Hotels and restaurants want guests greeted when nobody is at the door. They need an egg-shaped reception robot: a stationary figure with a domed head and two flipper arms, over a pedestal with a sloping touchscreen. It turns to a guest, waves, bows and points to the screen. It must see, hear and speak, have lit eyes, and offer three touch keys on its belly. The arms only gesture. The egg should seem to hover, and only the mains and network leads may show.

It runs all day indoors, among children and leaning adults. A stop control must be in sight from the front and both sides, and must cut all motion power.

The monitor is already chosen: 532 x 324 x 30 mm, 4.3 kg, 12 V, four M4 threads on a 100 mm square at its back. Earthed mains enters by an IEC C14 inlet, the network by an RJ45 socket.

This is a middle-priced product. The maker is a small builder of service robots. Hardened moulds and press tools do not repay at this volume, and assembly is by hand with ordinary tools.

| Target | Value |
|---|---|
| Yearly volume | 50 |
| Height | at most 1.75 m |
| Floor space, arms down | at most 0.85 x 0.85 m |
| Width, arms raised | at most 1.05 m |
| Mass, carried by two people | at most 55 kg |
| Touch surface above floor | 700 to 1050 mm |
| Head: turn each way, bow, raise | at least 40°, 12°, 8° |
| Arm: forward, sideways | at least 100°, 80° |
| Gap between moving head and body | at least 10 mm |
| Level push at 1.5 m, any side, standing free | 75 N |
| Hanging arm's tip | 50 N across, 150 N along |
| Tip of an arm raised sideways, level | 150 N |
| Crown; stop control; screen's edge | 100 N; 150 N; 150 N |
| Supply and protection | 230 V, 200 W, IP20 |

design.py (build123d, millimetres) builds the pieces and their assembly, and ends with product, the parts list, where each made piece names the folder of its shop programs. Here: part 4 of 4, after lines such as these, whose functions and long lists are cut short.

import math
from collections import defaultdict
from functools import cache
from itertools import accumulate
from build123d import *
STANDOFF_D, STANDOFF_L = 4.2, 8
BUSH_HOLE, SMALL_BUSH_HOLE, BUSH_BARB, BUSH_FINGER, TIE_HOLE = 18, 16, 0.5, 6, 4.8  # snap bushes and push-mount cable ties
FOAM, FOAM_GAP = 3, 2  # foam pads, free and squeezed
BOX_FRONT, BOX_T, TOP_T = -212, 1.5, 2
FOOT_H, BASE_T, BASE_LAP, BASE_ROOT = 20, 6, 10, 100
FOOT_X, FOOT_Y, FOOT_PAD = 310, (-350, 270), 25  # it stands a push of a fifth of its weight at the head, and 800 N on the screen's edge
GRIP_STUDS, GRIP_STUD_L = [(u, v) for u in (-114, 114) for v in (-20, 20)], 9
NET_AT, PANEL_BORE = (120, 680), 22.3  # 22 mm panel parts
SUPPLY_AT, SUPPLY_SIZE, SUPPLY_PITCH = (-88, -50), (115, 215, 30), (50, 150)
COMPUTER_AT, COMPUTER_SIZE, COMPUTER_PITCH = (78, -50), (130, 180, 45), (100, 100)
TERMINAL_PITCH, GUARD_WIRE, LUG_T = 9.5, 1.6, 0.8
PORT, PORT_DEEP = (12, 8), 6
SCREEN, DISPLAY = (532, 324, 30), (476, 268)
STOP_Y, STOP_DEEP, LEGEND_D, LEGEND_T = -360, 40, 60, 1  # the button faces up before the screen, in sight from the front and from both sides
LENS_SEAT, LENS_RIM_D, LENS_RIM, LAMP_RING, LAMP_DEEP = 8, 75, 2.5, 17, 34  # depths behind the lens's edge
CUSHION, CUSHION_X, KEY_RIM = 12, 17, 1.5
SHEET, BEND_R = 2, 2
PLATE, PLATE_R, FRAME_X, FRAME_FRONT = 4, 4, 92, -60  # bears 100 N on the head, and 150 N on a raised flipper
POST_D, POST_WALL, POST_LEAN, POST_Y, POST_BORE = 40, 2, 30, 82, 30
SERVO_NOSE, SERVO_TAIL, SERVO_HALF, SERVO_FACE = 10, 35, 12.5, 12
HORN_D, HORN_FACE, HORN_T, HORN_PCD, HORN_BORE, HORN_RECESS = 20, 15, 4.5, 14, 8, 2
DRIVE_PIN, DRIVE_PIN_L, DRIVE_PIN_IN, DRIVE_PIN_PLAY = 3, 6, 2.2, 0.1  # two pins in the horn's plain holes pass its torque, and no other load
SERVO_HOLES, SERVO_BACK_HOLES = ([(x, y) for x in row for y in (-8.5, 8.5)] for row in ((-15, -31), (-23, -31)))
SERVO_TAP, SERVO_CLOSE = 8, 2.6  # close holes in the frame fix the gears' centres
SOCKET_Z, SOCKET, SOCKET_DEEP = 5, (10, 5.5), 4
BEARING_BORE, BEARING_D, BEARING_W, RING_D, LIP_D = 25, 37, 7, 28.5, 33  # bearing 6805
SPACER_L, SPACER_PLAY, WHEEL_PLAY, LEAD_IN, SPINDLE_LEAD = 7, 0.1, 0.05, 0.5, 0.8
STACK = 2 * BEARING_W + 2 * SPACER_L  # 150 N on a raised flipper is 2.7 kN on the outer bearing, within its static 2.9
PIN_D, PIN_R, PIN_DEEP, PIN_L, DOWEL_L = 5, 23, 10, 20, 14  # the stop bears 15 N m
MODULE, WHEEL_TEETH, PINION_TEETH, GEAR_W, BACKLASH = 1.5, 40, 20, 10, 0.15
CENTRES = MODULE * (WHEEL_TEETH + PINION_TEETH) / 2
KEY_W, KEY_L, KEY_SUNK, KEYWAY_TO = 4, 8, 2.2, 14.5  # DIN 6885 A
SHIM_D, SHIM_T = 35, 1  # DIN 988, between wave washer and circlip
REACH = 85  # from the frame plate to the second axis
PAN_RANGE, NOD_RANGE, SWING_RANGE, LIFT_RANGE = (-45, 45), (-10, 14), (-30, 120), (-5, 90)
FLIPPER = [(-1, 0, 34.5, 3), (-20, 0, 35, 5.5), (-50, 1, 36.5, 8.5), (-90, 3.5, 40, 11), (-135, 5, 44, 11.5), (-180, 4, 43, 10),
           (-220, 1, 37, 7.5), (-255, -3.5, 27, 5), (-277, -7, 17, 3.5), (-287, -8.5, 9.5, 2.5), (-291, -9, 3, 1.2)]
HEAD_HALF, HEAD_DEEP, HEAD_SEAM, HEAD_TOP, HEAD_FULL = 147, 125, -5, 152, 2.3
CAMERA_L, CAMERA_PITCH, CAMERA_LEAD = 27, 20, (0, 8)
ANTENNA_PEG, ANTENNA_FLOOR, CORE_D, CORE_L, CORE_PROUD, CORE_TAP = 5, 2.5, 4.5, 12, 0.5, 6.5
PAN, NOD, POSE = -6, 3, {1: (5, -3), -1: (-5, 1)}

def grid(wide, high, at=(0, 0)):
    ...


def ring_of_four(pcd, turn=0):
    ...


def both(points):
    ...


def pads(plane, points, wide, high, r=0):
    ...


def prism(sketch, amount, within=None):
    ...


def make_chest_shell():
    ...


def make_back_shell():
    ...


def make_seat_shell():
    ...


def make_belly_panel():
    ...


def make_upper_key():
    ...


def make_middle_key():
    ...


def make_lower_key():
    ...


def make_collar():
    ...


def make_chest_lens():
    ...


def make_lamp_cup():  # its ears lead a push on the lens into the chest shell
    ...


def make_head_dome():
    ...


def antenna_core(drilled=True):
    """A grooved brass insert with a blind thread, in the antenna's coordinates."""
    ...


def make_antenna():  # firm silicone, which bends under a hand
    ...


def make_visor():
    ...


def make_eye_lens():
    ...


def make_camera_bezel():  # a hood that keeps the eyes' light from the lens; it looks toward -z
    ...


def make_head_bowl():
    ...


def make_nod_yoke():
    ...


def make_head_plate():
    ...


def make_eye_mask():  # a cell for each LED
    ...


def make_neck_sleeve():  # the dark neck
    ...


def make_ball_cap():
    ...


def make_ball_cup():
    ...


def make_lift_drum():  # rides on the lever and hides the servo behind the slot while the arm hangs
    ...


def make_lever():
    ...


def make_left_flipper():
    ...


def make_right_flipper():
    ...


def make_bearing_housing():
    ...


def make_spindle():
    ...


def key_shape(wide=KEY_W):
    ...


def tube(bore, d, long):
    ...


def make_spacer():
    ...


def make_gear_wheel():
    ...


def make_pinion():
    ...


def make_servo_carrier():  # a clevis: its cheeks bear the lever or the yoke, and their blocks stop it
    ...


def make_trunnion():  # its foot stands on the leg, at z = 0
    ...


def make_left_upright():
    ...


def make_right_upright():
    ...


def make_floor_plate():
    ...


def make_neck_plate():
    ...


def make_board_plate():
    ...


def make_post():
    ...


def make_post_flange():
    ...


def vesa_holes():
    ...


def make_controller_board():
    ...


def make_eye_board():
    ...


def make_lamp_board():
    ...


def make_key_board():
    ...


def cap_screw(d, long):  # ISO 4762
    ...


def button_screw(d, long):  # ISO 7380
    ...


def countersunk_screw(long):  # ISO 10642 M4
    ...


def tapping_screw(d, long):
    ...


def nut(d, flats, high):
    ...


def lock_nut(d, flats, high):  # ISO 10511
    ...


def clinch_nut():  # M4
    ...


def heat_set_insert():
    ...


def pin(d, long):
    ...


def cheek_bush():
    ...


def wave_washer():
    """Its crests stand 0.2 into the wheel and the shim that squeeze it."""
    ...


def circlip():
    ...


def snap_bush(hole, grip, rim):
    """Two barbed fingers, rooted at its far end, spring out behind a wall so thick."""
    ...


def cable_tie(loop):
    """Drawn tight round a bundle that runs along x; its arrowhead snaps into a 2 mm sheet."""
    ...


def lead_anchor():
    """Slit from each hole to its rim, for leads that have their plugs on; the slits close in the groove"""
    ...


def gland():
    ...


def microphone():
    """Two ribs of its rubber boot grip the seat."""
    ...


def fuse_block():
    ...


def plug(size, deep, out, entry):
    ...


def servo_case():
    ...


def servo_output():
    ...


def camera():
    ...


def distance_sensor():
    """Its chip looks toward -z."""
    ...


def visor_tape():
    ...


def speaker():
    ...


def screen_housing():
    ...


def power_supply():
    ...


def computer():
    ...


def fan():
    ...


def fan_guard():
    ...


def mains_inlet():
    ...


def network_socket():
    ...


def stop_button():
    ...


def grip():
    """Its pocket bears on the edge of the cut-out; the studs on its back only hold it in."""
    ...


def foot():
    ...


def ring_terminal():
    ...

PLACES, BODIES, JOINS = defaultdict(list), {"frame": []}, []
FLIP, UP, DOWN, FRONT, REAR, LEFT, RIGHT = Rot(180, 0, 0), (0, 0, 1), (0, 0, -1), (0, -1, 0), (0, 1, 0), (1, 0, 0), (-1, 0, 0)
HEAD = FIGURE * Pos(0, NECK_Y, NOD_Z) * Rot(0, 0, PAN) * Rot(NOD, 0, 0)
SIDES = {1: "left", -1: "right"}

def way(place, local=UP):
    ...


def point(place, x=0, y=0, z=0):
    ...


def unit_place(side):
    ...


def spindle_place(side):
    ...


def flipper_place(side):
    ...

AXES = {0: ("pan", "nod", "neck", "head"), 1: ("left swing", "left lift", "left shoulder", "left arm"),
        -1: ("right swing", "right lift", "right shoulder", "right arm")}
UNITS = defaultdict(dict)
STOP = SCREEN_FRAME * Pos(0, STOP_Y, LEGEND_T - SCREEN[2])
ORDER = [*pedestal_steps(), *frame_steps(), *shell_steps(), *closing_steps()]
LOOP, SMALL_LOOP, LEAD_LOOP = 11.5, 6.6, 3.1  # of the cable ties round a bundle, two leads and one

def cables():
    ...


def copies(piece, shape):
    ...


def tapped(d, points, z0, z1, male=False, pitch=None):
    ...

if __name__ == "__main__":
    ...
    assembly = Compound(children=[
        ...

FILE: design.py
        *copies("Post", make_post()),  # Post
        *copies("Post flange", make_post_flange()),  # Post flange
        *copies("Floor plate", make_floor_plate()),  # Floor plate
        *copies("Left upright", make_left_upright()),  # Left upright
        *copies("Right upright", make_right_upright()),  # Right upright
        *copies("Board plate", make_board_plate()),  # Board plate
        *copies("Neck plate", make_neck_plate()),  # Neck plate
        *copies("Nod yoke", make_nod_yoke()),  # Nod yoke
        *copies("Head plate", make_head_plate()),  # Head plate
        *copies("Servo carrier", make_servo_carrier()),  # Servo carrier
        *copies("Bearing housing", make_bearing_housing()),  # Bearing housing
        *copies("Spindle", make_spindle()),  # Spindle
        *copies("Spacer", make_spacer()),  # Spacer
        *copies("Lever", make_lever()),  # Lever
        *copies("Trunnion", make_trunnion()),  # Trunnion
        *copies("Gear wheel", make_gear_wheel()),  # Gear wheel
        *copies("Pinion", make_pinion()),  # Pinion
        *copies("Chest shell", make_chest_shell()),  # Chest shell
        *copies("Back shell", make_back_shell()),  # Back shell
        *copies("Seat shell", make_seat_shell()),  # Seat shell
        *copies("Upper key", make_upper_key()),  # Upper key
        *copies("Middle key", make_middle_key()),  # Middle key
        *copies("Lower key", make_lower_key()),  # Lower key
        *copies("Head dome", make_head_dome()),  # Head dome
        *copies("Head bowl", make_head_bowl()),  # Head bowl
        *copies("Ball cap", make_ball_cap()),  # Ball cap
        *copies("Ball cup", make_ball_cup()),  # Ball cup
        *copies("Left flipper", make_left_flipper()),  # Left flipper
        *copies("Right flipper", make_right_flipper()),  # Right flipper
        *copies("Antenna", make_antenna()),  # Antenna
        *copies("Belly panel", make_belly_panel()),  # Belly panel
        *copies("Collar", make_collar()),  # Collar
        *copies("Neck sleeve", make_neck_sleeve()),  # Neck sleeve
        *copies("Eye mask", make_eye_mask()),  # Eye mask
        *copies("Lift drum", make_lift_drum()),  # Lift drum
        *copies("Lamp cup", make_lamp_cup()),  # Lamp cup
        *copies("Visor", make_visor()),  # Visor
        *copies("Eye lens", make_eye_lens()),  # Eye lens
        *copies("Camera bezel", make_camera_bezel()),  # Camera bezel
        *copies("Chest lens", make_chest_lens()),  # Chest lens
        *copies("Controller board", make_controller_board()),  # Controller board
        *copies("Eye board", make_eye_board()),  # Eye board
        *copies("Lamp board", make_lamp_board()),  # Lamp board
        *copies("Key board", make_key_board()),  # Key board
        *copies("Screw M2.5x10", button_screw(2.5, 10)),  # Screw M2.5x10
        *copies("Screw M3x6", button_screw(3, 6)),  # Screw M3x6
        *copies("Screw M3x8", button_screw(3, 8)),  # Screw M3x8
        *copies("Screw M3x10", button_screw(3, 10)),  # Screw M3x10
        *copies("Screw M3x18", cap_screw(3, 18)),  # Screw M3x18
        *copies("Screw M4x6", button_screw(4, 6)),  # Screw M4x6
        *copies("Screw M4x8", button_screw(4, 8)),  # Screw M4x8
        *copies("Screw M4x10", button_screw(4, 10)),  # Screw M4x10
        *copies("Screw M4x12", button_screw(4, 12)),  # Screw M4x12
        *copies("Screw M4x35", button_screw(4, 35)),  # Screw M4x35
        *copies("Screw M6x8", cap_screw(6, 8)),  # Screw M6x8
        *copies("Screw M6x10", cap_screw(6, 10)),  # Screw M6x10
        *copies("Countersunk screw M4x12", countersunk_screw(12)),  # Countersunk screw M4x12
        *copies("Tapping screw 2.2x9.5", tapping_screw(2.2, 9.5)),  # Tapping screw 2.2x9.5
        *copies("Tapping screw 2.9x9.5", tapping_screw(2.9, 9.5)),  # Tapping screw 2.9x9.5
        *copies("Tapping screw 2.9x13", tapping_screw(2.9, 13)),  # Tapping screw 2.9x13
        *copies("Tapping screw 2.9x16", tapping_screw(2.9, 16)),  # Tapping screw 2.9x16
        *copies("Tapping screw 2.9x19", tapping_screw(2.9, 19)),  # Tapping screw 2.9x19
        *copies("Tapping screw 2.9x25", tapping_screw(2.9, 25)),  # Tapping screw 2.9x25
        *copies("Lock nut M3", lock_nut(3, 5.5, 4)),  # Lock nut M3
        *copies("Lock nut M4", lock_nut(4, 7, 5)),  # Lock nut M4
        *copies("Wave washer", wave_washer()),  # Wave washer
        *copies("Shim", tube(BEARING_BORE + SPACER_PLAY, SHIM_D, SHIM_T)),  # Shim
        *copies("Nut M4", nut(4, 7, 3.2)),  # Nut M4
        *copies("Clinch nut M4", clinch_nut()),  # Clinch nut M4
        *copies("Standoff", tube(3, STANDOFF_D, STANDOFF_L)),  # Standoff
        *copies("Stud M4x12", pin(4, 12)),  # Stud M4x12
        *copies("Stud M4x16", pin(4, 16)),  # Stud M4x16
        *copies("Antenna core", antenna_core()),  # Antenna core
        *copies("Insert M4", heat_set_insert()),  # Insert M4
        *copies("Dowel", pin(PIN_D, DOWEL_L)),  # Dowel
        *copies("Bearing inner ring", tube(BEARING_BORE, 28.8, BEARING_W)),  # Bearing inner ring
        *copies("Bearing outer ring", tube(29.3, BEARING_D, BEARING_W)),  # Bearing outer ring
        *copies("Cheek bush", cheek_bush()),  # Cheek bush
        *copies("Drive pin", pin(DRIVE_PIN, DRIVE_PIN_L)),  # Drive pin
        *copies("Feather key", prism(key_shape(), KEY_W)),  # Feather key
        *copies("Circlip", circlip()),  # Circlip
        *copies("Servo case", servo_case()),  # Servo case
        *copies("Servo output", servo_output()),  # Servo output
        *copies("Stop pin", pin(PIN_D, PIN_L)),  # Stop pin
        *copies("Cable bush", snap_bush(BUSH_HOLE, PLATE, 1)),  # Cable bush
        *copies("Head bush", snap_bush(BUSH_HOLE, SHEET, 2)),  # Head bush
        *copies("Small bush", snap_bush(SMALL_BUSH_HOLE, SHEET, 1)),  # Small bush
        *copies("Post bush", snap_bush(POST_BORE, PLATE, 2)),  # Post bush
        *copies("Beam bush", snap_bush(POST_BORE, TOP_T, 2)),  # Beam bush
        *copies("Cable tie", cable_tie(LOOP)),  # Cable tie
        *copies("Small cable tie", cable_tie(SMALL_LOOP)),  # Small cable tie
        *copies("Lead tie", cable_tie(LEAD_LOOP)),  # Lead tie
        *copies("Lead anchor", lead_anchor()),  # Lead anchor
        *copies("Gland", gland()),  # Gland
        *copies("Gland nut", nut(12, 18, 6)),  # Gland nut
        *copies("Fuse block", fuse_block()),  # Fuse block
        *copies("Lens gasket", tube(LENS_RIM_D - 7, LENS_RIM_D, FOAM)),  # Lens gasket
        *copies("Key cushion", prism(pads(Plane.XY, [(0, 0)], CUSHION, CUSHION), FOAM)),  # Key cushion
        *copies("Servo plug", plug(SOCKET, SOCKET_DEEP, 3, 3.4)),  # Servo plug
        *copies("Computer plug", plug(PORT, PORT_DEEP, 14, 6.4)),  # Computer plug
        *copies("Lock washer M4", tube(4.3, 8, LUG_T)),  # Lock washer M4
        *copies("Lock washer M6", tube(6.4, 11, LUG_T)),  # Lock washer M6
        *copies("Camera", camera()),  # Camera
        *copies("Distance sensor", distance_sensor()),  # Distance sensor
        *copies("Visor tape", visor_tape()),  # Visor tape
        *copies("Microphone", microphone()),  # Microphone
        *copies("Speaker", speaker()),  # Speaker
        *copies("Screen", screen_housing()),  # Screen
        *copies("Display", prism(pads(Plane.XY, [(0, 0)], *DISPLAY), 2)),  # Display
        *copies("Power supply", power_supply()),  # Power supply
        *copies("Computer", computer()),  # Computer
        *copies("Fan", fan()),  # Fan
        *copies("Fan guard", fan_guard()),  # Fan guard
        *copies("Mains inlet", mains_inlet()),  # Mains inlet
        *copies("Network socket", network_socket()),  # Network socket
        *copies("Stop button", stop_button()),  # Stop button
        *copies("Stop legend", tube(PANEL_BORE, LEGEND_D, LEGEND_T)),  # Stop legend
        *copies("Panel nut", nut(22, 27, 5)),  # Panel nut
        *copies("Ring terminal", ring_terminal()),  # Ring terminal
        *copies("Grip", grip()),  # Grip
        *copies("Foot", foot()),  # Foot
    ])

    made = [
        ("mild steel S235", "white paint", ["Base plate"]),
        ("steel DC01", "white paint", ["Pedestal body", "Pedestal top", "Top beam"]),
        ("galvanised steel DX51D", "zinc steel", ["Tray"]),
        ("steel DC01", "white paint", ["Rear panel", "Service door", "Stop duct"]),
        ("mild steel S235", "white paint", ["Screen bracket"]),
        ("mild steel S235", "zinc steel", ["Post", "Post flange"]),
        ("aluminium 5052-H32", "aluminium", ["Floor plate", "Left upright", "Right upright", "Board plate", "Neck plate", "Head plate"]),
        ("mild steel S235", "blackened steel", ["Nod yoke"]),
        ("stainless steel 303", "steel", ["Trunnion"]),
        ("aluminium 6061-T6", "aluminium", ["Servo carrier", "Bearing housing", "Spindle", "Spacer"]),
        ("wear steel 450 HB", "blackened steel", ["Lever"]),
        ("aluminium 7075-T6", "aluminium", ["Gear wheel"]),
        ("acetal (POM)", "white plastic", ["Pinion"]),
        ("PA12", "white paint", ["Chest shell", "Back shell", "Seat shell", "Upper key", "Middle key", "Lower key", "Head dome", "Head bowl", "Ball cap",
                                 "Ball cup", "Left flipper", "Right flipper"]),
        ("silicone", "white plastic", ["Antenna"]),
        ("PA12", "#8d9aa0 paint", ["Belly panel"]),
        ("PA12", "#33393f paint", ["Collar", "Neck sleeve"]),
        ("ABS V0", "black plastic", ["Inlet cover", "Terminal cover"]),
        ("PA12", "black paint", ["Eye mask"]),
        ("PA12", "white plastic", ["Lift drum", "Lamp cup"]),
        ("PC", "#08080e plastic", ["Visor"]),
        ("acrylic", "#3a28f0 plastic", ["Eye lens"]),
        ("acrylic", "#26262c plastic", ["Camera bezel"]),
        ("acrylic", "#5ff5f0 plastic", ["Chest lens"]),
        ("FR4", "green", ["Controller board", "Eye board", "Lamp board", "Key board"]),
    ]
    standard = {
        "Screw M2.5x10": "ISO7380 M2.5x10", "Screw M3x6": "ISO7380 M3x6", "Screw M3x8": "ISO7380 M3x8",
        "Screw M3x10": "ISO7380 M3x10", "Screw M3x18": "ISO4762 M3x18", "Screw M4x6": "ISO7380 M4x6", "Screw M4x8": "ISO7380 M4x8",
        "Screw M4x10": "ISO7380 M4x10",
        "Screw M4x12": "ISO7380 M4x12", "Screw M4x35": "ISO7380 M4x35", "Screw M6x8": "ISO4762 M6x8", "Screw M6x10": "ISO4762 M6x10",
        "Tapping screw 2.2x9.5": "TAPPING 2.2x9.5", "Tapping screw 2.9x9.5": "TAPPING 2.9x9.5", "Tapping screw 2.9x13": "TAPPING 2.9x13",
        "Tapping screw 2.9x16": "TAPPING 2.9x16", "Tapping screw 2.9x19": "TAPPING 2.9x19", "Tapping screw 2.9x25": "TAPPING 2.9x25",
        "Lock nut M3": "ISO10511 M3",
        "Lock nut M4": "ISO10511 M4", "Nut M4": "ISO4032 M4", "Clinch nut M4": "CLINCH M4",
        "Countersunk screw M4x12": "ISO10642 M4x12", "Gland": "GLAND M12", "Gland nut": "ISO4035 M12x1.5",
        "Standoff": "STANDOFF M3x8", "Stud M4x12": "STUD M4x12", "Insert M4": "INSERT M4x6", "Dowel": "ISO2338 5x14", "Bearing inner ring": "BEARING 6805",
        "Bearing outer ring": "BEARING 6805", "Stud M4x16": "STUD M4x16", "Drive pin": "ISO2338 3x6"}
    servo = "serial bus servo 12 V 1.4 A, 2 N m stall, 345:1 steel gears, slip clutch 2.5 N m, magnetic encoder on the output"
    monitor = "touch monitor 21.5 inch 12 V 24 W"
    units = {
        "Servo case": {"bought": servo, "finish": "black plastic", "grams": 48,
                       "threads": tapped(2.5, SERVO_HOLES, -SERVO_FACE, SERVO_TAP - SERVO_FACE) + tapped(2.5, SERVO_BACK_HOLES, SERVO_FACE, SERVO_FACE - SERVO_TAP)},
        "Servo output": {"bought": servo, "finish": "aluminium", "grams": 9, "threads": tapped(3, ring_of_four(HORN_PCD), -HORN_FACE, HORN_T - HORN_FACE)},
        "Cheek bush": {"bought": "wrapped flanged plain bush ISO 3547 8x10x5.5, bronze with PTFE", "material": "phosphor bronze", "finish": "bronze"},
        "Wave washer": {"bought": "three-wave preload washer 25.5x33x0.4, 2.5 high", "material": "spring steel", "finish": "blackened steel", "flexible": True},
        "Shim": {"bought": "shim ring DIN 988 25x35x1", "material": "steel DC01", "finish": "steel"},
        "Antenna core": {"bought": "grooved mould-in insert M3 x 12, blind", "material": "brass C360", "finish": "brass",
                         "threads": tapped(3, [(0, 0)], -ANTENNA_PEG - CORE_PROUD, CORE_TAP - ANTENNA_PEG - CORE_PROUD)},
        "Distance sensor": {"bought": "time-of-flight module VL53L1X 5 V 0.1 W, with regulator and level shifter", "finish": "black plastic", "grams": 0.5},
        "Stop legend": {"bought": "emergency stop legend plate 60 mm for a 22 mm hole", "material": "ABS", "finish": "yellow plastic"},
        "Feather key": {"bought": "feather key DIN 6885 A 4x4x8", "material": "steel C45", "finish": "steel"},
        "Stop pin": {"bought": "hardened dowel pin ISO 8734 5x20", "material": "bearing steel 100Cr6", "finish": "steel"},
        "Circlip": {"bought": "circlip DIN 471 25x1.2", "material": "spring steel", "finish": "blackened steel", "flexible": True},
        "Camera": {"bought": "USB camera module 1280x720 5 V 1 W", "finish": "black plastic", "grams": 18,
                   "threads": tapped(3, both([(CAMERA_PITCH / 2, 0)]), 0, 6)},
        "Visor tape": {"bought": "double-sided foam tape 4 x 0.8 mm", "material": "foam", "finish": "black rubber"},
        "Lens gasket": {"bought": "foam ring 75x68x3", "material": "foam", "finish": "white rubber"},
        "Key cushion": {"bought": "self-adhesive conductive foam pad 12x12x3", "material": "foam", "finish": "grey rubber"},
        "Microphone": {"bought": "electret microphone 9.7 mm in a rubber boot", "material": "rubber", "finish": "black rubber", "grams": 1.5},
        "Speaker": {"bought": "loudspeaker 50 mm 8 ohm 3 W", "finish": "black plastic", "grams": 55},
        "Screen": {"bought": monitor, "finish": "black plastic", "grams": 3700, "threads": tapped(4, vesa_holes(), -SCREEN[2], 9 - SCREEN[2])},
        "Display": {"bought": monitor, "material": "glass", "finish": "#c9dcff plastic", "grams": 640},
        "Power supply": {"bought": "enclosed power supply 230 V to 12 V 17 A 200 W", "finish": "aluminium", "grams": 660,
                         "threads": tapped(4, grid(*SUPPLY_PITCH), 0, 6)},
        "Fuse block": {"bought": "blade fuse block 32 V 30 A with fuses of 1, 4, 4 and 15 A", "finish": "black plastic", "grams": 55},
        "Computer": {"bought": "fanless computer 12 V 25 W", "finish": "black paint", "grams": 1100, "threads": tapped(4, grid(*COMPUTER_PITCH), 0, 6)},
        "Fan": {"bought": "fan 80x25 12 V 1.5 W", "finish": "black plastic", "grams": 80},
        "Fan guard": {"bought": "wire finger guard 80 mm", "material": "mild steel S235", "finish": "chrome", "grams": 18},
        "Mains inlet": {"bought": "mains inlet IEC C14 250 V 10 A with two-pole switch and fuse T3.15 A", "finish": "black plastic", "grams": 32},
        "Network socket": {"bought": "RJ45 panel coupler M22", "finish": "black plastic", "grams": 14, "threads": tapped(22, [(0, 0)], 0, -14, True, 1)},
        "Stop button": {"bought": "emergency stop switch 22 mm, latching, normally closed, 24 V 3 A, IP65", "finish": "red plastic", "grams": 40,
                        "threads": tapped(22, [(0, 0)], 0, -14, True, 1)},
        "Panel nut": {"bought": "panel nut M22x1", "material": "PA6", "finish": "black plastic", "threads": tapped(22, [(0, 0)], 0, 5, False, 1)},
        "Cable bush": {"bought": "nylon snap bush for an 18 mm hole, grip 4", "material": "PA6", "finish": "black plastic"},
        "Head bush": {"bought": "nylon snap bush for an 18 mm hole, grip 2", "material": "PA6", "finish": "black plastic"},
        "Small bush": {"bought": "nylon snap bush for a 16 mm hole, grip 2", "material": "PA6", "finish": "black plastic"},
        "Post bush": {"bought": "nylon snap bush for a 30 mm hole, grip 4", "material": "PA6", "finish": "black plastic"},
        "Beam bush": {"bought": "nylon snap bush for a 30 mm hole, grip 2", "material": "PA6", "finish": "black plastic"},
        "Cable tie": {"bought": "push-mount cable tie 150 x 4 for a 4.8 mm hole", "material": "PA6", "finish": "black plastic"},
        "Small cable tie": {"bought": "push-mount cable tie 100 x 4 for a 4.8 mm hole", "material": "PA6", "finish": "black plastic"},
        "Lead tie": {"bought": "push-mount cable tie 80 x 4 for a 4.8 mm hole", "material": "PA6", "finish": "black plastic"},
        "Lead anchor": {"bought": "slit three-hole strain relief insert 19 x 8", "material": "rubber", "finish": "black rubber"},
        "Servo plug": {"bought": "keyed three-pole plug 2.5 mm 3 A", "material": "PA6", "finish": "white plastic"},
        "Computer plug": {"bought": "keyed plug moulded on its lead", "material": "PVC", "finish": "black plastic"},
        "Lock washer M4": {"bought": "serrated lock washer DIN 6798 A 4.3", "material": "spring steel", "finish": "zinc steel"},
        "Lock washer M6": {"bought": "serrated lock washer DIN 6798 A 6.4", "material": "spring steel", "finish": "zinc steel"},
        "Ring terminal": {"bought": "crimp ring terminal M4", "material": "copper", "finish": "tin"},
        "Grip": {"bought": "die-cast recessed lifting handle 244x62 with four M4 studs, rated 500 N", "material": "aluminium A380", "finish": "#33393f paint",
                 "threads": tapped(4, GRIP_STUDS, 0, -GRIP_STUD_L, True)},
        "Foot": {"bought": "rubber foot 40x20 with M6 stud", "finish": "black rubber", "grams": 40, "threads": tapped(6, [(0, 0)], 0, BASE_T, True)},
    }
    pieces = {name: {"folder": name.lower().replace(" ", "_"), "material": material, "finish": finish} for material, finish, names in made for name in names}
    pieces |= {name: {"bought": size} for name, size in standard.items()} | units

    # Six like servos: 0.65 N m rated, 2 N m at stall; the spur pair doubles that at 90% efficiency.
    # Under a hand their clutches slip, before a tooth is overloaded, as far as the stops: a pin in each wheel, a block in each carrier.
    RATED, PEAK, RATIO = 0.65, 2, WHEEL_TEETH / PINION_TEETH
    joints, couples, drives = [], [], []
    for side, (first, second, turning, carried) in AXES.items():
        base, unit = unit_place(side), UNITS[side]
        axis = way(base, (0, 0, -side or 1))  # a swing counts forward
        spans = zip((SWING_RANGE, LIFT_RANGE), POSE[side]) if side else zip((PAN_RANGE, NOD_RANGE), (PAN, NOD))
        first_range, second_range = ([low - now, high - now] for (low, high), now in spans)
        joints += [
            {"name": first, "type": "hinge", "on": "frame", "moves": turning, "at": point(base, z=STACK / 2), "axis": axis, "range": first_range},
            {"name": first + " pinion", "type": "hinge", "on": "frame", "moves": first + " pinion", "at": point(base, x=-CENTRES, z=SERVO_FACE), "axis": axis},
            {"name": second, "type": "hinge", "on": turning, "moves": carried, "at": point(base, z=REACH), "axis": way(spindle_place(side), REAR),
             "range": second_range}]
        couples.append({"follows": first + " pinion", "drive": first, "ratio": -RATIO, "between": [unit["pinion"], unit["wheel"]]})
        drives += [{"joint": first, "by": unit["drive"], "rated": round(0.9 * RATIO * RATED, 2), "peak": 0.9 * RATIO * PEAK, "speed": 90},
                   {"joint": second, "by": unit["second"], "rated": RATED, "peak": PEAK, "speed": 90 if side else 60}]

    # A visitor's hand: across a flipper's tip, along a flipper, on the crown and on the stop button
    tips = {side: point(flipper_place(side), FLIPPER[-1][1], 0, FLIPPER[-1][0]) for side in SIDES}
    hands = [*({"on": UNITS[1]["flipper"], "at": tips[1], "newtons": newtons, "way": push} for newtons, push in ((50, RIGHT), (50, REAR), (150, DOWN))),
             {"on": "Head dome-1", "at": point(HEAD, z=HEAD_TOP), "newtons": 100, "way": DOWN},
             {"on": "Stop button-1", "at": point(STOP), "newtons": 150, "way": way(STOP, DOWN)}]

    product = {
        "name": "Egg-shaped reception robot",
        "yearly": 50,
        "pieces": pieces,
        "bodies": BODIES,
        "joins": JOINS,
        "joints": joints,
        "couples": couples,
        "drives": drives,
        # the flippers only gesture
        "tools": [{"on": UNITS[side]["flipper"], "at": tips[side], "payload_kg": 0} for side in SIDES],
        # Rails: 230 V, inlet (switch, fuse) -> cord -> supply. Earth: inlet -> rear panel -> tray -> supply, body and door; lock washers bond base and screen bracket.
        # 12 V 17 A, supply -> fuse block -> fan 0.13 A, screen 2 A, computer 2 A, and through the post the controller, 10 A at most.
        # Servo rail, 12 V 8.4 A at stall: controller's 10 A fuse and relay -> for each servo a 1.5 A polyfuse and a three-wire bus lead (motor and encoder), 1.4 A.
        # Controller's 3 A fuse -> lamp, relay coil and converter. The stop button breaks the coil. 5 V 3 A, converter -> logic, eyes, amplifiers, keys and distance sensor.
        # Speakers hang on the amplifiers. Microphones and line signal have a return of their own to the computer, apart from the power's; the camera is on its USB.
        "cables": cables(),
        "order": ORDER,
        "carries": [{"on": ["Screen-1"], "newtons": 150}],  # a visitor leans on it
        "show": [
            {"move": {"pan": 36, "nod": -10}, "seconds": 0.8},
            {"light": True, "seconds": 0.3},
            {"move": {"left lift": 85, "left swing": 25}, "seconds": 1},
            {"move": {"left lift": 50}, "seconds": 0.5},
            {"move": {"left lift": 85}, "seconds": 0.5},
            {"move": {"pan": -24, "nod": 0, "left lift": 0, "left swing": 0, "right lift": 70, "right swing": 45}, "seconds": 1.2},
            {"move": {"pan": 6, "nod": 11, "left swing": 70, "left lift": 20, "right swing": 82, "right lift": 16}, "seconds": 1},
            {"move": {"pan": 0, "nod": 0, "left swing": 0, "left lift": 0, "right swing": 0, "right lift": 0}, "seconds": 1}],
        "spec": {"grams": 42000, "size": [2 * (FOOT_X + FOOT_PAD), None, 1580], "volts": 230, "watts": 200, "ip": 20, "loads": hands},
    }
